We run robotics courses at customers' sites and build our own teaching kit. The instructors want a table-top robot arm with two links that they pose by hand while the class works out where the hand ends up. No motors, nothing to plug in. It has to match our exercise sheet: a vertical waist; a level shoulder axis crossing it; an elbow parallel to the shoulder, 152.4 mm away; a forearm that slides in and out, its line 12.7 mm to the side of the waist axis; and a hand that rolls about that line. With the slide closed, the wrist frame is 108 mm from the elbow and the hand frame 25.4 mm further on.

Waist and roll should go all the way round. I'd like at least 170 degrees at the shoulder, 130 either way from straight at the elbow with the upper arm upright, and 50 mm of slide. Every pose must stay put with a 10 g piece of chalk on the hand, and the arm must stand by itself on a level desk, stretched out or not. The instructor has both hands free for posing. Set to zero, the hand should be within 3 mm of the calculated spot. The class should see which way the hand is turned, and students will handle it, so no sharp ends.

It travels by van and stands in heated rooms all winter. If a joint goes slack on site, the instructor should fix it with fingers or ordinary hand tools. Keep it under 1 kg, on a footprint of 200 by 110 mm at most. We need about 10 a year, and I'd like materials and shop time to stay around 450 euros each.

# The design

## What the arm has to hold

The sheet fixes every link length. Stretched level with the slide out 60 mm, the hand frame is 152.4 + 133.4 + 60 = 345.8 mm from the shoulder axis. That is the worst case for holding and for standing.

- **Shoulder:** upper arm 42 g at 76 mm, elbow and tube 77 g at 165, slide 23 g at 288, hand 8 g at 362, chalk 10 g at 390. Together 0.29 N m.
- **Elbow:** the same forearm masses about the elbow give 0.08 N m.
- **Slide, pointing down:** 41 g, or 0.4 N.
- **Roll, chalk on one side of the hand:** 0.1 N × 19 mm = 0.002 N m.

The base must outweigh the stretched arm. A 92 mm wide base with edges rounded by 1 mm and the waist on its centreline has a 45 mm lever, so the whole arm must weigh at least 0.29 / (9.81 × 0.045) = 0.66 kg. The limit is 1 kg, so the base should be solid but not metal.

## Choices that set the layout

| Question | Chosen | Alternative and why it loses |
|---|---|---|
| Base and links | Oak, 0.68 g/cm³ | Solid aluminium: the 713 cm³ base alone weighs 1.9 kg. Plastic printed 25 % full: base about 220 g, whole arm about 0.5 kg, which tips without ballast |
| Side of the upper arm for the forearm | Same side as the shoulder block | Outer side: the forearm line would lie half the block + 11 + 7 mm from the waist, already over 12.7 mm |
| Hinge | Single lap, clamped by a spring | Fork: a wooden cheek 5 mm thick, 30 wide and 25 long takes about 66 N per 0.1 mm of closing, most of the clamping force |
| Hold on the slide | Greased O-ring | Thumbscrew: must be loosened and tightened at every move |

With the elbow hub 14 mm thick and on the block's side, the sheet's offset sets the block: 2 × 12.7 + 14 = 39.4 mm, centred on the waist.

## Hinges that survive a dry winter

Oak shrinks, so a plain nut would go slack. Each hinge in the oak is therefore clamped by a coil spring. At the shoulder the order is cap nut, large washer, block, upper arm, keyed washer, spring, spring seat, wing nut, all on an 8 mm pivot. The elbow has the hub in place of the block.

The keyed washer sits on two flats of the pivot, so the arm rubs on both faces and doesn't turn the spring and wing nut with it.

The shoulder spring (1.8 mm wire, 22 N/mm) is squeezed 4.5 mm to 98 N. The elbow and waist springs (1.2 mm wire, 4.8 N/mm) are squeezed 7 mm to 34 N. Half a millimetre of shrinkage costs 11 % of the hold at the shoulder and 7 % at the others. One millimetre beyond the set length, the spring seat meets the end of the pivot's journal, which limits overtightening.

## Two axes through one block

Waist and shoulder axes cross, so the waist spindle can't run through the block. It is pressed into the underside and ends 7 mm below the shoulder axis, leaving 2.9 mm of oak under the 8.2 mm pivot bore. An M4 × 35 screw from the crown passes through the pivot and 9.7 mm into the spindle. It pins one and pulls the other home. The same screw at the elbow pins the pivot and pulls the forearm tube into its socket.

Spring and locknut sit in a recess 22 mm wide and deep under the base. The spindle ends 2.4 mm above the desk.

## Slide and roll in an 8.5 mm tube

A 5.95 mm rod runs in a 6 mm guide bush. A flat on the rod runs in a D-shaped hole at the bush's inner end, so the slide can't roll. The piston carries the O-ring, squeezed 15 % in the 6.7 mm bore, and stops on the bush after 60 mm.

The hand turns on a 3.94 mm journal at the rod's end. A second O-ring, squeezed from 1.5 to 1.2 mm, presses hand and collar apart and gives the roll its drag. The hand is a fork, so its roll can be seen. With both prongs alike, half a turn would look the same, so one must be painted red, which the model doesn't show yet.

## Hold needed and hold given

There are no motors, reducers, cables or hoses; friction does the holding.

| Axis | Needed | Given |
|---|---|---|
| Waist | 0 on a level desk | about 0.11 N m |
| Shoulder | 0.29 N m | 98 N × 0.35 × 11.5 mm × 2 faces = 0.79 N m |
| Elbow | 0.08 N m | 34 N × 0.35 × 11.9 mm × 2 = 0.28 N m |
| Slide | 0.4 N | 3 to 4 N, estimated |
| Roll | 0.002 N m | about 0.02 N m, estimated |

If friction on the oak fell to 0.2, the shoulder would still hold 0.45 N m and the elbow 0.16.

## Materials and processes for ten a year

Ten a year pays for no moulds, and the cost aim rules out machining the large pieces from metal.

| Pieces | Material | Process and what it asks |
|---|---|---|
| Base, shoulder block, upper arm, elbow hub | Oak | Routed and drilled; flat outlines, cutter radii in pockets |
| Two pivots, waist spindle | Stainless 303 | Turned, with thread reliefs; pivots milled and cross-drilled |
| Slide rod | Stainless 303 | Turned, ground, one flat milled |
| Keyed washers | Stainless 304 | Laser-cut, hole milled to fit |
| Springs | Stainless 304 | Coiled, ends ground |
| Forearm tube | Aluminium 6061-T6 | Drawn tube, bored, tapped, black anodised |
| Tube plug, piston, guide bush | Brass C360 | Turned; plug and bush also milled |
| Thrust washer, wrist collar | Acetal | Laser-cut; turned |
| Hand | Polycarbonate | Milled from plate; one prong to be painted red with a water-based paint made for polycarbonate, which solvents can craze |

Nuts, screws, plain and wave washers and O-rings are bought. Those that touch the oak are stainless, because oak attacks zinc.

## Assembly and service

1. Tighten washer and cap nut on each pivot's head. Press the spindle into the block, then fit the shoulder pivot and its screw.
2. Bond the bush in the tube. Push the greased slide in at the root, screw in the plug, then add collar, ring, hand and hand screw.
3. Fit pivot and tube to the hub and drive the screw.
4. Mount the block on the base, hang the upper arm on it, then hang the forearm on the arm.
5. Run each spring nut to its stop and back it off 1¼ turns, which is 1 mm on M5.

Shoulder and elbow are reset by fingers, the waist with an 8 mm socket. To change the slide's ring, undo the elbow's M4 screw, the plug and the hand screw.

## Check against the brief

| Target | Verdict |
|---|---|
| Sheet geometry | Met: 152.4, 12.7, 108 and 25.4 mm |
| Waist and roll all round | Met: neither has a stop, and the arm stretched level clears the base |
| Shoulder 170° | Met: 193° with the elbow bent a little so that the hand clears the desk, over 180° with it straight |
| Elbow 130° each way, arm upright | Met: 153° one way and 165° the other with the slide closed, over 130° drawn out |
| Slide 50 mm | Met: 60 mm |
| Holds its pose with chalk | Met by calculation at shoulder and elbow; slide and roll to be tested |
| Stands by itself | Met: 7.5 N × 45 mm = 0.34 N m against 0.29 |
| Hand within 3 mm | Not met yet, and to be tested: there are no zero marks, and with the forearm upright at zero, 0.85° off at the shoulder alone moves the hand 3 mm; each running bore has 0.3 mm of play. A loose gauge must set waist, shoulder and elbow to zero from the base; its tolerances have to be worked out together with that play |
| Roll visible | Not met yet: two prongs 37.5 mm apart show the angle, but in the model both have one colour, so which way up the hand is can't be seen until one is made red |
| No sharp ends | Met: cap nuts in front, rounded prongs, rear studs below the wing tips |
| Winter, van, hand tools | Adjustment met at waist, shoulder and elbow; a slack slide or roll needs a new O-ring, fitted with hand tools. Hold after drying and after van journeys to be tested |
| Under 1 kg | Met: estimated 760 g |
| Footprint 200 × 110 mm | Met: 165.1 × 92 mm |
| 450 euros | Not costed; routed oak, bought hardware and no moulds serve it, but materials and shop time have to be added up before release |

Weak spots, of which I accept all but the third:

- The shoulder slips at 0.8 N m but the base tips at 0.34, so posing the stretched arm needs the second hand on the base.
- The waist slips at about the torque that turns the base on a smooth desk.
- The tube passes the upper arm with a gap of 2.75 mm, which can pinch a finger. The arm needs soft edging where the tube crosses it, its thickness to be tried on a dummy finger.
- The slide's drag varies with the tolerances of bore and ring, perhaps from 1.4 to 6 N.

## Still to cure: pinched fingers, a missing zero and prongs alike

The model that follows has none of the three cures yet. It can't be released until all are solved.

design.py (build123d, millimetres) builds the pieces and their assembly, and ends with product, the parts list, where each made piece names the folder of its shop programs. Its other words: bodies: what moves as one, the first standing still; joins: how the copies of a body hold; joints: a tree, each at 0 in the pose drawn; after: joints that move first; holds_by: the pair that keeps a setting, or hand, or load; stops: copies that meet at the end of a range; springs: their two ends; order: each copy with the way it comes from, and how far; show: about six seconds of the product at work; yearly: how many are made in a year; spec: the ratings, loads, sizes and flows of such a product; drives: what moves each axis; tools: tool points with their payload.

FILE: design.py
"""A hand-posed five-axis teaching arm (waist, shoulder, elbow, extension, roll)."""
from build123d import *


# Link table
ARM_L = 152.4            # shoulder axis to elbow axis, 6 in
OFFSET = 12.7            # waist axis to the forearm's line, 1/2 in
WRIST_AT = 108           # elbow axis to the wrist frame, slide closed, 4 1/4 in
WRIST_L = 25.4           # wrist frame to the hand frame on the crossbar's back, 1 in
STROKE = 60

WAIST, LIFT, DIP, ROLL = 37, 61, 42.5, 18
DRAWN_OUT = 33.6

# Woodwork
EASE, CORNER, LEAD_IN = 1, 1.5, 0.5              # radii of outer edges and corners, chamfer of bores
BASE_L, BASE_W, BASE_H = 165.1, 92, 47.6
BASE_END = 23                                    # waist axis to the near end
RECESS_D, RECESS_H = 22, 22                      # for the waist's spring and nut, and an 8 mm socket
HUB_D, HUB_T = 38, 14
BLOCK_W, BLOCK_RISE = 35, 19                     # width, underside to shoulder axis
BLOCK_T = 2 * OFFSET + HUB_T                     # centred on the waist axis
ARM_W, ARM_T, ARM_BLEND = 30, 11, 12
FAST_BORE, RUNNING_BORE = 8.2, 8.3               # for a pivot that is pinned, and one that turns
SOCKET_FLOOR = 7                                 # from the pivot's axis, in block and hub
SPINDLE_SOCKET, TUBE_SOCKET = 7.9, 8.6           # press fit on a knurl, push fit
POCKET_L, POCKET_H = 15, 2.3                     # for a pivot's head, under the fender washer
SPOT_D, SPOT_H = 9.525, 0.5                      # seat of a draw screw's washer

# Standard parts
M2_5, M3, M4, M5, M6, M7_5 = 2.5, 3, 4, 5, 6, 7.5
PITCH = {M2_5: 0.45, M3: 0.5, M4: 0.7, M5: 0.8, M6: 1, M7_5: 0.5}
SCREW_L, HAND_SCREW_L = 35, 6                    # ISO 7045 M4 draw screw and M2.5 hand screw
SCREW_HOLE = 4.5                                 # the draw screw's, in wood and pivot
PAN_HEAD = {M4: (8, 3.1, 1.3, 4.9), M2_5: (5, 2.1, 0.9, 2.9)}          # diameter, height, rim, top
CROSS = {M4: (4.4, 1, 2), M2_5: (2.8, 0.6, 1.3)} # the recess: length, width, depth
M4_WASHER_D, M4_BORE, M4_WASHER_T = 9, 4.3, 0.8  # ISO 7089 M4
WAVE_T = 0.5                                     # DIN 137 M4 over it, drawn pressed flat
NUT_AF, NUT_CHAMFER = {M5: 8, M6: 10}, {M5: 0.5, M6: 0.6}
NUT_H, LOCKNUT_H, LOCKNUT_D = 4.7, 6.2, (7.5, 6.4)                     # ISO 7040 M5
CAP_HEX_H, CAP_D, CAP_H, CAP_THREAD = 4.8, 9.5, 12, 7.2                # DIN 1587 M6
WING_HUB_D, WING_HUB_H, WING_T = (10, 8), 6.5, 2                       # DIN 315 M5
WING = [(8.5, 12.7), (2.9, 6.1), (2.9, 2.3), (4.5, 2.3), (9.8, 6.5)]   # one wing's straight sides
WING_TIP = (12.3, 10.8)
WING_TURNS = (-85, 58)
WASHER_D, WASHER_BORE, WASHER_T = 31.75, 6.8, 1.52                     # 1/4 x 1 1/4 in fender washer
SPRING_SEAT_D, M5_BORE, SPRING_SEAT_T = 15, 5.3, 1.2                   # ISO 7093 M5
WAIST_WASHER_D, M8_BORE, WAIST_WASHER_T = 16, 8.4, 1.6                 # ISO 7089 M8
RING_BORE, RING_CORD = 4, 1.5                    # O-rings of slide and roll

# Friction springs, with ground ends: wire, outside, fitted length
HEAVY_SPRING = (1.8, 13, 11.5)                   # shoulder: 22 N/mm, 98 N as set
LIGHT_SPRING = (1.2, 12, 9)                      # elbow and waist: 4.8 N/mm, 34 N as set
SPRING_FREE, SPRING_COILS = 16, 3                # free length and active coils of both
TAKE_UP = 1                                      # a nut goes this much further, until its spring seat meets the journal's end

# Pivots and waist spindle
PIN_D, PIN_CHAMFER = 8, 0.3
HEAD_D, HEAD_AF, HEAD_T = 14, 10, 2              # the cap nut locks the fender washer on it, and its flats key it in the wood
PILOT_D, PILOT_L = 6.6, 1                        # centres the fender washer
RELIEF_D, RELIEF_W, THREAD_CHAMFER = {M5: 3.7, M6: 4.4}, 1.5, 0.6
CAP_STUD, NUT_STUD = 8.1, 10                     # the M6 and the M5 end
KEY_AF, KEY_PLAY = 6.4, 0.05                     # two flats hold the rear washer to 1.2 deg, which the spring takes up by twisting
KEY_IN = 1                                       # the flats reach into the arm, so that the washer follows it as it shrinks
KEYED_T, KEYED_SLOT = 1.9, 8.3                   # that washer, and its milled hole along the flats
SLOT_R = 1.75                                    # corners of that hole and of a head's pocket
SPINDLE_KNURL = 10                               # knurls stand about 0.1 proud and are drawn plain
SPINDLE_TAP, SPINDLE_HOLE = 13, 16
THRUST_D, THRUST_BORE, THRUST_T = 32, 8.4, 1

# Forearm; lengths named _END or _AT run from the elbow axis
TUBE_D, TUBE_END = 8.5, 120
TUBE_BORE = 6.7                                  # squeezes the drag ring 15 %
SEAT_D = 7.3                                     # reamed for the guide bush
ENTRY_D, ENTRY_L, RAMP_L = 7.1, 12, 1            # the greased ring just brushes thread and vent, then a ramp leads it into the bore
TUBE_TAP = 9.5                                   # M7.5 x 0.5 (DIN 13-3) for the plug
VENT_D, VENT_AT = 1.2, 19.3                      # lets the air behind the piston out, at the hub's rim on the arm's side
PLUG_L, PLUG_FLANGE = 10, 1.5
PLUG_RELIEF_D, PLUG_RELIEF_W = 6.7, 1.1
DRIVER_W, DRIVER_H = 1.2, 0.9                    # the plug's screwdriver slot
BUSH_D, BUSH_END = 7.25, 129
BUSH_BORE = 6
LIP_D, LIP_H, LIP_R = 6.2, 4.6, 0.8              # the D-shaped hole in the bush's inner end: diameter, depth, corners
LIP_L, LIP_PLAY = 4, 0.03                        # its flat side, which is the slide's key
ROD_D, NECK_D = 5.95, 5
ROD_FLAT = 2.55                                  # from the axis, on the arm's side: keeps the slide from turning
PISTON_D, PISTON_L, PISTON_AT = 6.45, 12, 21     # its back, slide closed
GROOVE_W, GROOVE_AT = 2, 3                       # from the piston's back
GROOVE_D = 4.2                                   # stretches the drag ring, so that it presses on the widest drawn bore too
PISTON_STUD, STUD_RELIEF_D, STUD_RELIEF_W = 6, 2.2, 1.1      # M3
ROD_TAP, ROD_HOLE = 7.5, 9.5                     # at both ends
BREAK, SMALL_BREAK = 0.3, 0.15                   # chamfers of small turned pieces, and of thin walls

# Hand
COLLAR_D = 7
BAR_H = 12.2
HAND_T = 8
PRONG_W, PRONG_L, PRONG_PITCH, PRONG_ROUND = 5, 38, 37.5, 2
THROAT_R = 2                                     # the cutter's radius in the fork's corners
TANG_D, TANG_L = 3.94, 9.5                       # the roll's journal, and its length in the hand
HAND_HOLE, COLLAR_HOLE = 4, 4.1
HAND_RECESS = 5.2                                # sinks the hand screw in the fork's throat
RING_GAP = 1.2                                   # between collar and hand: squeezes the roll ring 20 %

AXIS_Z = BASE_H + THRUST_T + BLOCK_RISE
HAND_AT = WRIST_AT + WRIST_L
COLLAR_L = HAND_AT - BUSH_END - RING_GAP
TUBE_AT = SOCKET_FLOOR + PLUG_FLANGE
TUBE_L = TUBE_END - TUBE_AT
ROD_AT = PISTON_AT + PISTON_L
BUSH_AT = ROD_AT + STROKE
BUSH_L, SEAT_L = BUSH_END - BUSH_AT, TUBE_END - BUSH_AT
ROD_STEP, ROD_SHOULDER, ROD_L = WRIST_AT - ROD_AT, BUSH_END - ROD_AT, HAND_AT + TANG_L - ROD_AT
SPINDLE_JOURNAL = AXIS_Z - SOCKET_FLOOR - RECESS_H + WAIST_WASHER_T + LIGHT_SPRING[2] - TAKE_UP
SPINDLE_L = SPINDLE_JOURNAL + NUT_STUD
UP = (Align.CENTER, Align.CENTER, Align.MIN)
DOWN = (Align.CENTER, Align.CENTER, Align.MAX)


def half_section(points):
    """The section of a turned piece, from (radius, z) corners."""
    with BuildSketch(Plane.XZ) as section:
        with BuildLine():
            Polyline(*points, close=True)
        make_face()
    return section.sketch


def bore_section(d, z0, z1, lead=LEAD_IN):
    """The section of a through bore with a lead-in at both mouths."""
    r = d / 2
    return half_section([(0, z0), (r + lead, z0), (r, z0 + lead), (r, z1 - lead), (r + lead, z1), (0, z1)])


def stud_end(d, shoulder, length, way):
    """Corners from a shoulder over the thread relief to the tip of a stud."""
    r, relief = d / 2, RELIEF_D[d] / 2
    corners = [(relief, 0), (relief, RELIEF_W), (r, RELIEF_W), (r, length - THREAD_CHAMFER), (r - THREAD_CHAMFER, length), (0, length)]
    return [(radius, shoulder + way * z) for radius, z in corners]


def journal_end(z):
    """Corners from a journal over its end, which is the spring seat's stop, to the tip of the M5 stud."""
    return [(PIN_D / 2, z - PIN_CHAMFER), (PIN_D / 2 - PIN_CHAMFER, z), *stud_end(M5, z, NUT_STUD, 1)]


def tapped_hole(d, mouth, way, depth, drilled, lead):
    """Corners from the floor of a blind tapped hole to its mouth."""
    r, core = d / 2, (d - PITCH[d]) / 2
    corners = [(0, drilled), (core, drilled), (core, depth), (r, depth), (r, lead), (r + lead, 0)]
    return [(radius, mouth + way * z) for radius, z in corners]


def end_edges(part, axis):
    """The edges of the two outermost faces along an axis."""
    groups = part.edges().group_by(axis)
    return groups[0] + groups[-1]


def base_outline():
    with BuildSketch() as outline:
        with Locations((BASE_END - BASE_L / 2, 0)):
            RectangleRounded(BASE_L, BASE_W, CORNER)
    return outline.sketch


def make_base():
    with BuildPart() as base:
        extrude(base_outline(), amount=BASE_H)
        fillet(end_edges(base, Axis.Z), EASE)
        revolve(bore_section(RUNNING_BORE, RECESS_H, BASE_H), Axis.Z, mode=Mode.SUBTRACT)
        Cylinder(RECESS_D / 2, RECESS_H, align=UP, mode=Mode.SUBTRACT)
        Cone(RECESS_D / 2 + LEAD_IN, RECESS_D / 2, LEAD_IN, align=UP, mode=Mode.SUBTRACT)
    return base.part


def joint_head(outline, thickness, crown, socket_d):
    """Block or hub: the pivot's bore along z with its head's pocket at -z, and across it the draw screw's hole from +y into a socket toward -y."""
    with BuildPart() as head:
        extrude(outline, amount=thickness / 2, both=True)
        fillet(end_edges(head, Axis.Z), EASE)
        with BuildSketch(Plane.XY.offset(-thickness / 2)):
            RectangleRounded(POCKET_L, HEAD_AF + KEY_PLAY, SLOT_R)
        extrude(amount=POCKET_H, mode=Mode.SUBTRACT)
        chamfer(head.faces().sort_by(Axis.Z)[0].inner_wires()[0].edges(), LEAD_IN)
        revolve(bore_section(FAST_BORE, POCKET_H - thickness / 2, thickness / 2), Axis.Z, mode=Mode.SUBTRACT)
        mouth = -outline.bounding_box().min.Y
        with Locations(Plane.XZ):
            Cylinder(SCREW_HOLE / 2, 2 * crown, mode=Mode.SUBTRACT)
        with Locations(Plane.XZ.offset(SOCKET_FLOOR)):
            Cylinder(socket_d / 2, mouth, align=UP, mode=Mode.SUBTRACT)
        with Locations(Plane.XZ.offset(mouth - LEAD_IN)):
            Cone(socket_d / 2, socket_d / 2 + 2 * LEAD_IN, 2 * LEAD_IN, align=UP, mode=Mode.SUBTRACT)
        with Locations(Plane.XZ.offset(SPOT_H - crown)):
            Cylinder(SPOT_D / 2, 2 * SPOT_H, align=DOWN, mode=Mode.SUBTRACT)
    return head.part


def block_outline():
    with BuildSketch() as outline:
        with BuildLine():
            r = BLOCK_W / 2
            Polyline((r, 0), (r, -BLOCK_RISE), (-r, -BLOCK_RISE), (-r, 0))
            ThreePointArc((-r, 0), (0, r), (r, 0))
        make_face()
        fillet(outline.vertices().group_by(Axis.Y)[0], CORNER)
    return outline.sketch


def make_shoulder_block():
    return joint_head(block_outline(), BLOCK_T, BLOCK_W / 2, SPINDLE_SOCKET)


def hub_outline():
    with BuildSketch() as outline:
        Circle(HUB_D / 2)
    return outline.sketch


def make_elbow_hub():
    return joint_head(hub_outline(), HUB_T, HUB_D / 2, TUBE_SOCKET)


def arm_outline():
    """A straight bar between two eyes, each as round as the piece that it is clamped to."""
    with BuildSketch() as outline:
        Circle(BLOCK_W / 2)
        with Locations((-ARM_L, 0)):
            Circle(HUB_D / 2)
        with Locations((-ARM_L / 2, 0)):
            Rectangle(ARM_L, ARM_W)
        fillet([v for v in outline.vertices() if abs(abs(v.Y) - ARM_W / 2) < 0.01], ARM_BLEND)
    return outline.sketch


def make_upper_arm():
    with BuildPart() as arm:
        extrude(arm_outline(), amount=ARM_T)
        fillet(end_edges(arm, Axis.Z), EASE)
        with Locations((0, 0, ARM_T), (-ARM_L, 0, ARM_T)):
            CounterSinkHole(RUNNING_BORE / 2, RUNNING_BORE / 2 + LEAD_IN, counter_sink_angle=90)
        with Locations((0, 0, 0), (-ARM_L, 0, 0)):
            Cone(RUNNING_BORE / 2 + LEAD_IN, RUNNING_BORE / 2, LEAD_IN, align=UP, mode=Mode.SUBTRACT)
    return arm.part


def pivot_stations(thickness, spring):
    """The head's face, the start of the flats and the journal's end, from the middle of the block or hub that a pivot is pinned in."""
    back = thickness / 2 + ARM_T
    return -thickness / 2, back - KEY_IN, back + KEYED_T + spring[2] - TAKE_UP


def pivot(thickness, spring):
    """A headed journal between studs for cap nut and wing nut. The head's flats turn the cross hole toward the draw screw."""
    front, key, rear = pivot_stations(thickness, spring)
    with BuildPart() as pin:
        revolve(half_section([*stud_end(M6, front - PILOT_L, CAP_STUD - PILOT_L, -1)[::-1], (PILOT_D / 2, front - PILOT_L), (PILOT_D / 2, front),
                              (HEAD_D / 2, front), (HEAD_D / 2, front + HEAD_T - PIN_CHAMFER), (HEAD_D / 2 - PIN_CHAMFER, front + HEAD_T),
                              (PIN_D / 2, front + HEAD_T), *journal_end(rear)]), Axis.Z)
        for across, z0, z1 in [(HEAD_AF, front, front + HEAD_T), (KEY_AF, key, rear)]:
            with BuildSketch(Plane.XY.offset(z0)):
                with GridLocations(0, across + HEAD_D, 1, 2):
                    Rectangle(HEAD_D, HEAD_D)
            extrude(amount=z1 - z0, mode=Mode.SUBTRACT)
        with Locations(Plane.XZ.offset(PIN_D / 2), Plane.ZX.offset(PIN_D / 2)):
            CounterSinkHole(SCREW_HOLE / 2, SCREW_HOLE / 2 + LEAD_IN, PIN_D, 90)
    return pin.part


def make_shoulder_pivot():
    return pivot(BLOCK_T, HEAVY_SPRING)


def make_elbow_pivot():
    return pivot(HUB_T, LIGHT_SPRING)


def make_waist_spindle():
    """Knurled into the block at z = 0 and tapped there for the draw screw; its M5 end takes the locknut."""
    with BuildPart() as spindle:
        revolve(half_section([*tapped_hole(M4, 0, 1, SPINDLE_TAP, SPINDLE_HOLE, BREAK), (PIN_D / 2 - LEAD_IN, 0), (PIN_D / 2, LEAD_IN),
                              *journal_end(SPINDLE_JOURNAL)]), Axis.Z)
    return spindle.part


def make_keyed_washer():
    """The hole's lead-in faces the arm."""
    with BuildPart() as plate:
        with BuildSketch():
            Circle(WASHER_D / 2)
            RectangleRounded(KEYED_SLOT, KEY_AF + KEY_PLAY, SLOT_R, mode=Mode.SUBTRACT)
        extrude(amount=KEYED_T)
        chamfer(plate.faces().sort_by(Axis.Z)[0].inner_wires()[0].edges(), BREAK)
    return plate.part


def washer(outside, bore, thickness):
    with BuildPart() as ring:
        with BuildSketch():
            Circle(outside / 2)
            Circle(bore / 2, mode=Mode.SUBTRACT)
        extrude(amount=thickness)
    return ring.part


def make_thrust_washer():
    return washer(THRUST_D, THRUST_BORE, THRUST_T)


def coil(wire, outside, fitted):
    return washer(outside, outside - 2 * wire, fitted)


def make_heavy_spring():
    return coil(*HEAVY_SPRING)


def make_light_spring():
    return coil(*LIGHT_SPRING)


def make_forearm_tube():
    """The slide goes in and comes out at the root, z = 0, where the plug is screwed in."""
    with BuildPart() as tube:
        Cylinder(TUBE_D / 2, TUBE_L, align=UP)
        chamfer(end_edges(tube, Axis.Z), SMALL_BREAK)
        revolve(half_section([(0, 0), (M7_5 / 2, 0), (M7_5 / 2, TUBE_TAP), (ENTRY_D / 2, TUBE_TAP), (ENTRY_D / 2, ENTRY_L),
                              (TUBE_BORE / 2, ENTRY_L + RAMP_L), (TUBE_BORE / 2, TUBE_L - SEAT_L), (SEAT_D / 2, TUBE_L - SEAT_L),
                              (SEAT_D / 2, TUBE_L - SMALL_BREAK), (SEAT_D / 2 + SMALL_BREAK, TUBE_L), (0, TUBE_L)]), Axis.Z, mode=Mode.SUBTRACT)
        with Locations(Plane.XZ.shift_origin((0, 0, VENT_AT - TUBE_AT))):
            Cylinder(VENT_D / 2, TUBE_D, align=UP, mode=Mode.SUBTRACT)
    return tube.part


def make_tube_plug():
    """Screwed into the tube's root; the draw screw pulls its flange onto the floor of the hub's socket."""
    relief = PLUG_FLANGE + PLUG_RELIEF_W
    with BuildPart() as plug:
        revolve(half_section([(0, 0), (TUBE_D / 2 - BREAK, 0), (TUBE_D / 2, BREAK), (TUBE_D / 2, PLUG_FLANGE), (PLUG_RELIEF_D / 2, PLUG_FLANGE),
                              (PLUG_RELIEF_D / 2, relief), (M7_5 / 2, relief), (M7_5 / 2, PLUG_L - BREAK), (M7_5 / 2 - BREAK, PLUG_L),
                              (0, PLUG_L)]), Axis.Z)
        revolve(bore_section(M4, 0, PLUG_L, BREAK), Axis.Z, mode=Mode.SUBTRACT)
        Box(2 * TUBE_D, DRIVER_W, DRIVER_H, align=UP, mode=Mode.SUBTRACT)
    return plug.part


def lip_outline():
    with BuildSketch() as hole:
        Circle(LIP_D / 2)
        split(bisect_by=Plane.ZX.offset(-ROD_FLAT - LIP_PLAY))
        fillet([v for v in hole.vertices() if v.Y < -ROD_FLAT], LIP_R)
    return hole.sketch


def make_guide_bush():
    """Guides the rod and keys it by its flat; the piston stops on its inner end and the collar on its nose."""
    with BuildPart() as bush:
        Cylinder(BUSH_D / 2, BUSH_L, align=UP)
        with Locations((0, 0, LIP_L)):
            Cylinder(BUSH_BORE / 2, BUSH_L, align=UP, mode=Mode.SUBTRACT)
        chamfer(end_edges(bush, Axis.Z), SMALL_BREAK)
        extrude(lip_outline(), amount=LIP_H, mode=Mode.SUBTRACT)
    return bush.part


def make_slide_rod():
    """Ground where it runs, with one flat; necked down for the wrist, it ends in the journal on which the hand rolls."""
    with BuildPart() as rod:
        revolve(half_section([*tapped_hole(M3, 0, 1, ROD_TAP, ROD_HOLE, BREAK),
                              (ROD_D / 2 - BREAK, 0), (ROD_D / 2, BREAK), (ROD_D / 2, ROD_STEP - (ROD_D - NECK_D) / 2), (NECK_D / 2, ROD_STEP),
                              (NECK_D / 2, ROD_SHOULDER), (TANG_D / 2, ROD_SHOULDER),
                              (TANG_D / 2, ROD_L - SMALL_BREAK), (TANG_D / 2 - SMALL_BREAK, ROD_L),
                              *tapped_hole(M2_5, ROD_L, -1, ROD_TAP, ROD_HOLE, SMALL_BREAK)[::-1]]), Axis.Z)
        with Locations((0, -ROD_FLAT, 0)):
            Box(ROD_D, ROD_D, ROD_STEP, align=(Align.CENTER, Align.MAX, Align.MIN), mode=Mode.SUBTRACT)
    return rod.part


def make_piston():
    """Carries the drag ring, which holds the extension."""
    r, tip = PISTON_D / 2, PISTON_L + PISTON_STUD
    with BuildPart() as piston:
        revolve(half_section([(0, 0), (r - BREAK, 0), (r, BREAK), (r, PISTON_L), (STUD_RELIEF_D / 2, PISTON_L),
                              (STUD_RELIEF_D / 2, PISTON_L + STUD_RELIEF_W), (M3 / 2, PISTON_L + STUD_RELIEF_W),
                              (M3 / 2, tip - BREAK), (M3 / 2 - BREAK, tip), (0, tip)]), Axis.Z)
        with BuildSketch(Plane.XY.offset(GROOVE_AT)):
            Circle(PISTON_D)
            Circle(GROOVE_D / 2, mode=Mode.SUBTRACT)
        extrude(amount=GROOVE_W, mode=Mode.SUBTRACT)
    return piston.part


def make_wrist_collar():
    with BuildPart() as collar:
        Cylinder(COLLAR_D / 2, COLLAR_L, align=UP)
        chamfer(end_edges(collar, Axis.Z), SMALL_BREAK)
        revolve(bore_section(COLLAR_HOLE, 0, COLLAR_L, SMALL_BREAK), Axis.Z, mode=Mode.SUBTRACT)
    return collar.part


def make_hand():
    """Crossbar and both prongs in one piece: the rod enters the back at y = 0, and the prongs point along y."""
    tips = BAR_H + PRONG_L
    with BuildPart() as fork:
        with BuildSketch() as outline:
            Rectangle(PRONG_PITCH + PRONG_W, tips - PRONG_W / 2, align=(Align.CENTER, Align.MIN))
            with Locations((0, BAR_H)):
                Rectangle(PRONG_PITCH - PRONG_W, PRONG_L, align=(Align.CENTER, Align.MIN), mode=Mode.SUBTRACT)
            fillet(outline.vertices().group_by(Axis.Y)[1], THROAT_R)
            with Locations((-PRONG_PITCH / 2, tips - PRONG_W / 2), (PRONG_PITCH / 2, tips - PRONG_W / 2)):
                Circle(PRONG_W / 2)
        extrude(amount=HAND_T / 2, both=True)
        fillet([edge for edge in end_edges(fork, Axis.Z) if edge.center().Y > BREAK], PRONG_ROUND)
        chamfer(fork.edges().group_by(Axis.Y)[0], BREAK)
        with Locations(Plane.XZ):
            CounterSinkHole(HAND_HOLE / 2, HAND_HOLE / 2 + BREAK, BAR_H, 90)
        with Locations(Plane.ZX.offset(TANG_L)):
            Cylinder(HAND_RECESS / 2, BAR_H, align=UP, mode=Mode.SUBTRACT)
    return fork.part


# Bought parts

def hexagon(d, height):
    r, bevel = NUT_AF[d] / 2, NUT_CHAMFER[d]
    with BuildPart() as nut:
        with BuildSketch():
            RegularPolygon(r, 6, major_radius=False)
        extrude(amount=height)
        flat, corner = 0.99 * r, 1.16 * r
        revolve(half_section([(0, 0), (flat, 0), (corner, bevel), (corner, height - bevel), (flat, height), (0, height)]),
                Axis.Z, mode=Mode.INTERSECT)
    return nut.part


def make_cap_nut():
    with BuildPart() as nut:
        add(hexagon(M6, CAP_HEX_H))
        with BuildSketch(Plane.XZ):
            with BuildLine():
                Polyline((0, CAP_H), (0, CAP_HEX_H), (CAP_D / 2, CAP_HEX_H), (CAP_D / 2, CAP_H - CAP_D / 2))
                RadiusArc((CAP_D / 2, CAP_H - CAP_D / 2), (0, CAP_H), -CAP_D / 2)
            make_face()
        revolve(axis=Axis.Z)
        Cylinder(M6 / 2, CAP_THREAD, align=UP, mode=Mode.SUBTRACT)
    return nut.part


def make_locknut():
    with BuildPart() as nut:
        add(hexagon(M5, NUT_H))
        with Locations((0, 0, NUT_H)):
            Cone(LOCKNUT_D[0] / 2, LOCKNUT_D[1] / 2, LOCKNUT_H - NUT_H, align=UP)
        Cylinder(M5 / 2, LOCKNUT_H, align=UP, mode=Mode.SUBTRACT)
    return nut.part


def make_wing_nut():
    with BuildPart() as nut:
        Cone(WING_HUB_D[0] / 2, WING_HUB_D[1] / 2, WING_HUB_H, align=UP)
        with BuildSketch(Plane.XZ):
            with BuildLine():
                Polyline(*WING)
                ThreePointArc(WING[-1], WING_TIP, WING[0])
            make_face()
            mirror(about=Plane.YZ)
        extrude(amount=WING_T / 2, both=True)
        Cylinder(M5 / 2, WING_HUB_H, align=UP, mode=Mode.SUBTRACT)
    return nut.part


def pan_screw(d, length):
    head_d, head_h, rim_h, top_d = PAN_HEAD[d]
    cross_l, cross_w, cross_h = CROSS[d]
    rim, top, point = (head_d / 2, rim_h), (top_d / 2, head_h), 0.7 * PITCH[d]
    with BuildPart() as screw:
        with BuildSketch(Plane.XZ):
            with BuildLine():
                Polyline(top, (0, head_h), (0, -length), (d / 2 - point, -length), (d / 2, point - length), (d / 2, 0), (head_d / 2, 0), rim)
                TangentArc(rim, top, tangent=(0, 1))
            make_face()
        revolve(axis=Axis.Z)
        with BuildSketch(Plane.XY.offset(head_h)):
            Rectangle(cross_l, cross_w)
            Rectangle(cross_w, cross_l)
        extrude(amount=-cross_h, mode=Mode.SUBTRACT)
    return screw.part


def make_draw_screw():
    return pan_screw(M4, SCREW_L)


def make_hand_screw():
    return pan_screw(M2_5, HAND_SCREW_L)


def make_screw_washer():
    return washer(M4_WASHER_D, M4_BORE, M4_WASHER_T)


def make_lock_washer():
    return washer(M4_WASHER_D, M4_BORE, WAVE_T)


def make_fender_washer():
    return washer(WASHER_D, WASHER_BORE, WASHER_T)


def make_spring_seat():
    return washer(SPRING_SEAT_D, M5_BORE, SPRING_SEAT_T)


def make_waist_washer():
    return washer(WAIST_WASHER_D, M8_BORE, WAIST_WASHER_T)


def o_ring():
    with BuildPart() as ring:
        Torus((RING_BORE + RING_CORD) / 2, RING_CORD / 2)
    return ring.part


def make_drag_ring():
    return o_ring()


def make_roll_ring():
    return o_ring()


# Frames. At shoulder and elbow z runs along the pivot toward the wing nut, and y toward the draw screw's head.
FLIP, ACROSS = Rot(180, 0, 0), Rot(-90, 0, 180)
turret = Pos(0, 0, AXIS_Z) * Rot(0, 0, WAIST)
shoulder = turret * ACROSS
upper = turret * Rot(0, LIFT, 0) * Rot(-90, 0, 0) * Pos(0, 0, BLOCK_T / 2)
hub = turret * Rot(0, LIFT, 0) * Pos(-ARM_L, OFFSET, 0) * Rot(0, 90 - DIP - LIFT, 0)
elbow = hub * ACROSS
forearm = hub * FLIP
slide = forearm * Pos(0, 0, DRAWN_OUT)
hand = slide * Pos(0, 0, HAND_AT) * Rot(0, 0, ROLL)
under = Pos(0, 0, RECESS_H) * Rot(0, 0, WAIST) * FLIP
PIVOTS = [(shoulder, BLOCK_T), (elbow, HUB_T)]
CROWNS = [turret * Pos(0, 0, BLOCK_W / 2 - SPOT_H), hub * Pos(0, 0, HUB_D / 2 - SPOT_H)]
SPRING_FEET = [*[frame * Pos(0, 0, t / 2 + ARM_T + KEYED_T) for frame, t in PIVOTS], under * Pos(0, 0, WAIST_WASHER_T)]      # shoulder, elbow, waist
SPRING_TOPS = [foot * Pos(0, 0, spring[2]) for foot, spring in zip(SPRING_FEET, (HEAVY_SPRING, LIGHT_SPRING, LIGHT_SPRING))]

if __name__ == "__main__":
    fender_washer, cap_nut, keyed_washer, wing_nut = make_fender_washer(), make_cap_nut(), make_keyed_washer(), make_wing_nut()
    draw_screw, screw_washer, lock_washer = make_draw_screw(), make_screw_washer(), make_lock_washer()
    light_spring, spring_seat = make_light_spring(), make_spring_seat()
    assembly = Compound(children=[
        Location() * make_base(),  # Base-1
        Pos(0, 0, BASE_H) * make_thrust_washer(),  # Thrust washer-1
        shoulder * make_shoulder_block(),  # Shoulder block-1
        turret * FLIP * Pos(0, 0, SOCKET_FLOOR) * make_waist_spindle(),  # Waist spindle-1
        under * make_waist_washer(),  # Waist washer-1
        SPRING_TOPS[2] * Pos(0, 0, SPRING_SEAT_T) * make_locknut(),  # Locknut-1
        shoulder * make_shoulder_pivot(),  # Shoulder pivot-1
        upper * make_upper_arm(),  # Upper arm-1
        elbow * make_elbow_hub(),  # Elbow hub-1
        elbow * make_elbow_pivot(),  # Elbow pivot-1
        *[frame * FLIP * Pos(0, 0, t / 2) * fender_washer for frame, t in PIVOTS],  # Fender washer
        *[frame * FLIP * Pos(0, 0, t / 2 + WASHER_T) * cap_nut for frame, t in PIVOTS],  # Cap nut
        *[frame * Pos(0, 0, t / 2 + ARM_T) * keyed_washer for frame, t in PIVOTS],  # Keyed washer
        SPRING_FEET[0] * make_heavy_spring(),  # Heavy spring-1
        *[foot * light_spring for foot in SPRING_FEET[1:]],  # Light spring
        *[top * spring_seat for top in SPRING_TOPS],  # Spring seat
        *[top * Pos(0, 0, SPRING_SEAT_T) * Rot(0, 0, turn) * wing_nut for top, turn in zip(SPRING_TOPS, WING_TURNS)],  # Wing nut
        *[crown * screw_washer for crown in CROWNS],  # Screw washer
        *[crown * Pos(0, 0, M4_WASHER_T) * lock_washer for crown in CROWNS],  # Lock washer
        *[crown * Pos(0, 0, M4_WASHER_T + WAVE_T) * draw_screw for crown in CROWNS],  # Draw screw
        forearm * Pos(0, 0, SOCKET_FLOOR) * make_tube_plug(),  # Tube plug-1
        forearm * Pos(0, 0, TUBE_AT) * make_forearm_tube(),  # Forearm tube-1
        forearm * Pos(0, 0, BUSH_AT) * make_guide_bush(),  # Guide bush-1
        slide * Pos(0, 0, PISTON_AT) * make_piston(),  # Piston-1
        slide * Pos(0, 0, PISTON_AT + GROOVE_AT + GROOVE_W / 2) * make_drag_ring(),  # Drag ring-1
        slide * Pos(0, 0, ROD_AT) * make_slide_rod(),  # Slide rod-1
        slide * Pos(0, 0, BUSH_END) * make_wrist_collar(),  # Wrist collar-1
        hand * Pos(0, 0, -RING_GAP / 2) * make_roll_ring(),  # Roll ring-1
        hand * Rot(90, 0, 0) * make_hand(),  # Hand-1
        slide * Pos(0, 0, HAND_AT + TANG_L) * make_hand_screw(),  # Hand screw-1
    ])


def point(frame, z=0):
    return [round(v, 4) for v in (frame * Pos(0, 0, z)).position]


def way(frame, sign=1):
    return [round(sign * v, 6) for v in frame.z_axis.direction]


def put(copy, frame, sign, travel):
    return {"put": [copy], "from": way(frame, sign), "travel": travel}


def thread(male, d, z0, z1):
    return {"male": male, "d": d, "pitch": PITCH[d], "from": [0, 0, z0], "to": [0, 0, z1]}


def pivot_threads(thickness, spring):
    front, _, rear = pivot_stations(thickness, spring)
    return [thread(True, M6, front - PILOT_L - RELIEF_W, front - CAP_STUD), thread(True, M5, rear + RELIEF_W, rear + NUT_STUD)]


def bolt(name, pin, k, frame):
    """Cap nut and fender washer are tightened on a pivot's head before it goes into the wood."""
    return {"group": name, "steps": [{"put": [pin]}, put(f"Fender washer-{k}", frame, -1, 15), put(f"Cap nut-{k}", frame, -1, 15)]}


def made(name, material, finish, *threads):
    return {"folder": name.lower().replace(" ", "_"), "material": material, "finish": finish, **({"threads": list(threads)} if threads else {})}


WOOD, STAINLESS, BRASS, HAND_COLOUR = "oak", "stainless steel 303", "brass C360", "#aebbd4 plastic"
A2 = {"material": "stainless steel 304", "finish": "stainless steel"}
STRAIGHT = LIFT + DIP            # the elbow's move that stretches the arm
SHOULDER_ENDS = [round(a - LIFT, 1) for a in (-1.6, 191.9)]          # the arm lies on the base, forward and backward
ELBOW_ENDS = [round(STRAIGHT + a, 1) for a in (-153.1, 165.1)]       # from straight, until the hand meets the base or the arm

product = {
    "name": "Five-axis wooden teaching arm",
    "yearly": 10,
    "pieces": {
        "Base": made("Base", WOOD, WOOD),
        "Shoulder block": made("Shoulder block", WOOD, WOOD),
        "Upper arm": made("Upper arm", WOOD, WOOD),
        "Elbow hub": made("Elbow hub", WOOD, WOOD),
        "Thrust washer": made("Thrust washer", "acetal (POM)", "black plastic"),
        "Waist spindle": made("Waist spindle", STAINLESS, "stainless steel", thread(False, M4, 0, SPINDLE_TAP),
                              thread(True, M5, SPINDLE_JOURNAL + RELIEF_W, SPINDLE_L)),
        "Shoulder pivot": made("Shoulder pivot", STAINLESS, "stainless steel", *pivot_threads(BLOCK_T, HEAVY_SPRING)),
        "Elbow pivot": made("Elbow pivot", STAINLESS, "stainless steel", *pivot_threads(HUB_T, LIGHT_SPRING)),
        "Keyed washer": made("Keyed washer", "stainless steel 304", "stainless steel"),
        "Heavy spring": made("Heavy spring", "stainless steel 304", "stainless steel"),
        "Light spring": made("Light spring", "stainless steel 304", "stainless steel"),
        "Forearm tube": made("Forearm tube", "aluminium 6061-T6", "black anodised", thread(False, M7_5, 0, TUBE_TAP)),
        "Tube plug": made("Tube plug", BRASS, "brass", thread(False, M4, 0, PLUG_L), thread(True, M7_5, PLUG_FLANGE + PLUG_RELIEF_W, PLUG_L)),
        "Guide bush": made("Guide bush", BRASS, "chrome"),
        "Slide rod": made("Slide rod", STAINLESS, "polished stainless steel", thread(False, M3, 0, ROD_TAP),
                          thread(False, M2_5, ROD_L, ROD_L - ROD_TAP)),
        "Piston": made("Piston", BRASS, "brass", thread(True, M3, PISTON_L + STUD_RELIEF_W, PISTON_L + PISTON_STUD)),
        "Wrist collar": made("Wrist collar", "acetal (POM)", "black plastic"),
        "Hand": made("Hand", "PC", HAND_COLOUR),
        # Washers and screws at the oak are stainless, since oak eats zinc.
        "Fender washer": {"bought": "fender washer 1/4 x 1 1/4 in, 18-8", **A2, "grams": 9},
        "Waist washer": {"bought": "ISO7089 M8", **A2},
        "Spring seat": {"bought": "large washer ISO 7093 M5, A2", **A2, "grams": 1.5},
        "Screw washer": {"bought": "ISO7089 M4", **A2},
        "Draw screw": {"bought": f"ISO7045 M4x{SCREW_L}", **A2},
        "Lock washer": {"bought": "DIN137 M4", **A2},      # keeps the draw screw tight when the wood shrinks
        "Hand screw": {"bought": f"ISO7045 M2.5x{HAND_SCREW_L}", **A2},      # tight on the rod's end, at 20 times the hand's drag
        "Cap nut": {"bought": "DIN1587 M6", "finish": "chrome"},
        "Wing nut": {"bought": "DIN315 M5"},
        "Locknut": {"bought": "ISO7040 M5"},
        "Drag ring": {"bought": f"ORING {RING_BORE}x{RING_CORD}", "material": "rubber EPDM"},      # 70 Shore A; ring, bore and rod take silicone grease
        "Roll ring": {"bought": f"ORING {RING_BORE}x{RING_CORD}", "material": "rubber EPDM"},      # a spring of about 20 N that turns with the hand
    },
    "bodies": {
        "base": ["Base-1", "Thrust washer-1", "Waist washer-1"],
        "turret": ["Shoulder block-1", "Waist spindle-1", "Light spring-2", "Spring seat-3", "Locknut-1",
                   "Draw screw-1", "Lock washer-1", "Screw washer-1",
                   "Shoulder pivot-1", "Fender washer-1", "Cap nut-1", "Keyed washer-1", "Heavy spring-1", "Spring seat-1", "Wing nut-1"],
        "upper arm": ["Upper arm-1"],
        "forearm": ["Elbow hub-1", "Tube plug-1", "Forearm tube-1", "Guide bush-1", "Draw screw-2", "Lock washer-2", "Screw washer-2",
                    "Elbow pivot-1", "Fender washer-2", "Cap nut-2", "Keyed washer-2", "Light spring-1", "Spring seat-2", "Wing nut-2"],
        "slide": ["Slide rod-1", "Piston-1", "Drag ring-1", "Hand screw-1"],
        "hand": ["Hand-1", "Roll ring-1", "Wrist collar-1"],
    },
    # To grease or change the drag ring, undo draw screw, plug and hand screw, and push the slide out at the tube's root.
    "joins": [
        ["Waist spindle-1", "Shoulder block-1", "press"],
        ["Guide bush-1", "Forearm tube-1", "glue"],
        ["Piston-1", "Slide rod-1", "glue"],      # screwed in with thread locker
    ],
    "drives": [],      # unpowered: every axis is set by hand and held by friction
    # As set, the waist slips at 0.11 N m, the shoulder at 0.8, the elbow at 0.28, the roll at 0.02, and the greased slide at 3 to 4 N.
    # With the nuts on their stops the shoulder slips at 0.96 N m and the elbow at 0.32, so the forearm can't be made to pry the hub apart.
    # The lecturer's other hand steadies the base.
    "joints": [
        {"name": "waist", "type": "hinge", "on": "base", "moves": "turret", "at": point(turret), "axis": [0, 0, 1],
         "after": {"elbow": STRAIGHT}, "holds_by": ["Thrust washer-1", "Shoulder block-1"]},
        {"name": "shoulder", "type": "hinge", "on": "turret", "moves": "upper arm", "at": point(upper), "axis": way(upper),
         "range": SHOULDER_ENDS, "after": {"elbow": STRAIGHT - 8, "waist": -WAIST}, "holds_by": ["Keyed washer-1", "Upper arm-1"]},
        {"name": "elbow", "type": "hinge", "on": "upper arm", "moves": "forearm", "at": point(elbow), "axis": way(elbow),
         "range": ELBOW_ENDS, "after": {"shoulder": 90 - LIFT, "waist": -WAIST, "extension": -DRAWN_OUT},
         "holds_by": ["Keyed washer-2", "Upper arm-1"]},
        {"name": "extension", "type": "slide", "on": "forearm", "moves": "slide", "at": point(slide, WRIST_AT), "axis": way(forearm),
         "range": [-DRAWN_OUT, STROKE - DRAWN_OUT], "holds_by": ["Drag ring-1", "Forearm tube-1"]},
        {"name": "roll", "type": "hinge", "on": "slide", "moves": "hand", "at": point(hand), "axis": way(forearm),
         "holds_by": ["Wrist collar-1", "Slide rod-1"]},
    ],
    # Only the slide has stops made for it; shoulder and elbow end where links meet, which varies with the pose
    "stops": [
        *[{"joint": "shoulder", "at": end, "between": ["Upper arm-1", "Base-1"]} for end in SHOULDER_ENDS],
        {"joint": "elbow", "at": ELBOW_ENDS[0], "between": ["Hand-1", "Base-1"]},
        {"joint": "elbow", "at": ELBOW_ENDS[1], "between": ["Hand-1", "Upper arm-1"]},
        {"joint": "extension", "at": -DRAWN_OUT, "between": ["Wrist collar-1", "Guide bush-1"]},
        {"joint": "extension", "at": STROKE - DRAWN_OUT, "between": ["Piston-1", "Guide bush-1"]},
    ],
    "springs": [{"copy": copy, "from": [on, point(foot)], "to": [under_nut, point(top)]} for (copy, on, under_nut), foot, top in zip(
        [("Heavy spring-1", "turret", "turret"), ("Light spring-1", "forearm", "forearm"), ("Light spring-2", "base", "turret")], SPRING_FEET, SPRING_TOPS)],
    "tools": [{"on": "Hand-1", "at": point(hand), "payload_kg": 0.01}],
    "order": [
        {"group": "waist screw", "steps": [{"put": ["Draw screw-1"]}, put("Lock washer-1", turret, -1, 40), put("Screw washer-1", turret, -1, 40)]},
        {"group": "forearm screw", "steps": [{"put": ["Draw screw-2"]}, put("Lock washer-2", hub, -1, 40), put("Screw washer-2", hub, -1, 40)]},
        bolt("shoulder bolt", "Shoulder pivot-1", 1, shoulder),
        bolt("elbow bolt", "Elbow pivot-1", 2, elbow),
        {"group": "turret", "steps": [
            {"put": ["Shoulder block-1"]},
            put("Waist spindle-1", turret, -1, 20),
            put("@shoulder bolt", shoulder, -1, 80),
            put("@waist screw", turret, 1, 40)]},
        {"group": "piston", "steps": [
            {"put": ["Piston-1"]},
            put("Drag ring-1", slide, -1, 10)]},
        {"group": "slide", "steps": [
            {"put": ["Slide rod-1"]},
            put("@piston", slide, -1, 12)]},
        {"group": "telescope", "steps": [
            {"put": ["Forearm tube-1"]},
            put("Guide bush-1", forearm, 1, 35),
            put("@slide", forearm, -1, 175),
            put("Tube plug-1", forearm, -1, 15),
            put("Wrist collar-1", slide, 1, 20),
            put("Roll ring-1", slide, 1, 15),
            put("Hand-1", slide, 1, 15),
            put("Hand screw-1", slide, 1, 50)]},
        {"group": "forearm", "steps": [
            {"put": ["Elbow hub-1"]},
            put("@elbow bolt", elbow, -1, 50),
            put("@telescope", forearm, 1, 20),
            put("@forearm screw", hub, 1, 40)]},
        {"put": ["Base-1"]},
        put("Thrust washer-1", turret, 1, 10),
        put("@turret", turret, 1, 55),
        put("Waist washer-1", under, 1, 25),
        put("Light spring-2", under, 1, 25),
        put("Spring seat-3", under, 1, 25),
        put("Locknut-1", under, 1, 25),
        put("Upper arm-1", shoulder, 1, 40),
        put("Keyed washer-1", shoulder, 1, 25),
        put("Heavy spring-1", shoulder, 1, 25),
        put("Spring seat-1", shoulder, 1, 20),
        put("Wing nut-1", shoulder, 1, 20),
        put("@forearm", elbow, -1, 40),
        put("Keyed washer-2", elbow, 1, 25),
        put("Light spring-1", elbow, 1, 25),
        put("Spring seat-2", elbow, 1, 20),
        put("Wing nut-2", elbow, 1, 20),
    ],
    "show": [
        {"move": {"elbow": STRAIGHT, "extension": -DRAWN_OUT}, "seconds": 1},
        {"move": {"waist": -WAIST, "shoulder": -LIFT, "elbow": STRAIGHT + 90, "roll": -ROLL}, "seconds": 1.2},
        {"move": {"waist": 110, "shoulder": -10, "elbow": 50}, "seconds": 1.5},
        {"move": {"extension": STROKE - DRAWN_OUT}, "seconds": 0.6},
        {"move": {"roll": 180}, "seconds": 0.7},
        {"move": {"waist": 0, "shoulder": 0, "elbow": 0, "extension": 0, "roll": 0}, "seconds": 1.5},
    ],
    "spec": {"grams": 760,
             "flows": [{"of": "air", "bar": 0.001, "in": point(forearm, PISTON_AT), "bore": 1,      # the vent behind the piston
                        "out": point(forearm * Pos(0, -TUBE_D / 2, 0), VENT_AT + BREAK)}],
             "loads": [{"joint": "shoulder", "newton_metres": 1}, {"joint": "elbow", "newton_metres": 0.4},      # a little above the most that they can be set to
                       {"on": "Hand-1", "newtons": 6, "way": way(forearm), "at": point(hand)}]},
}
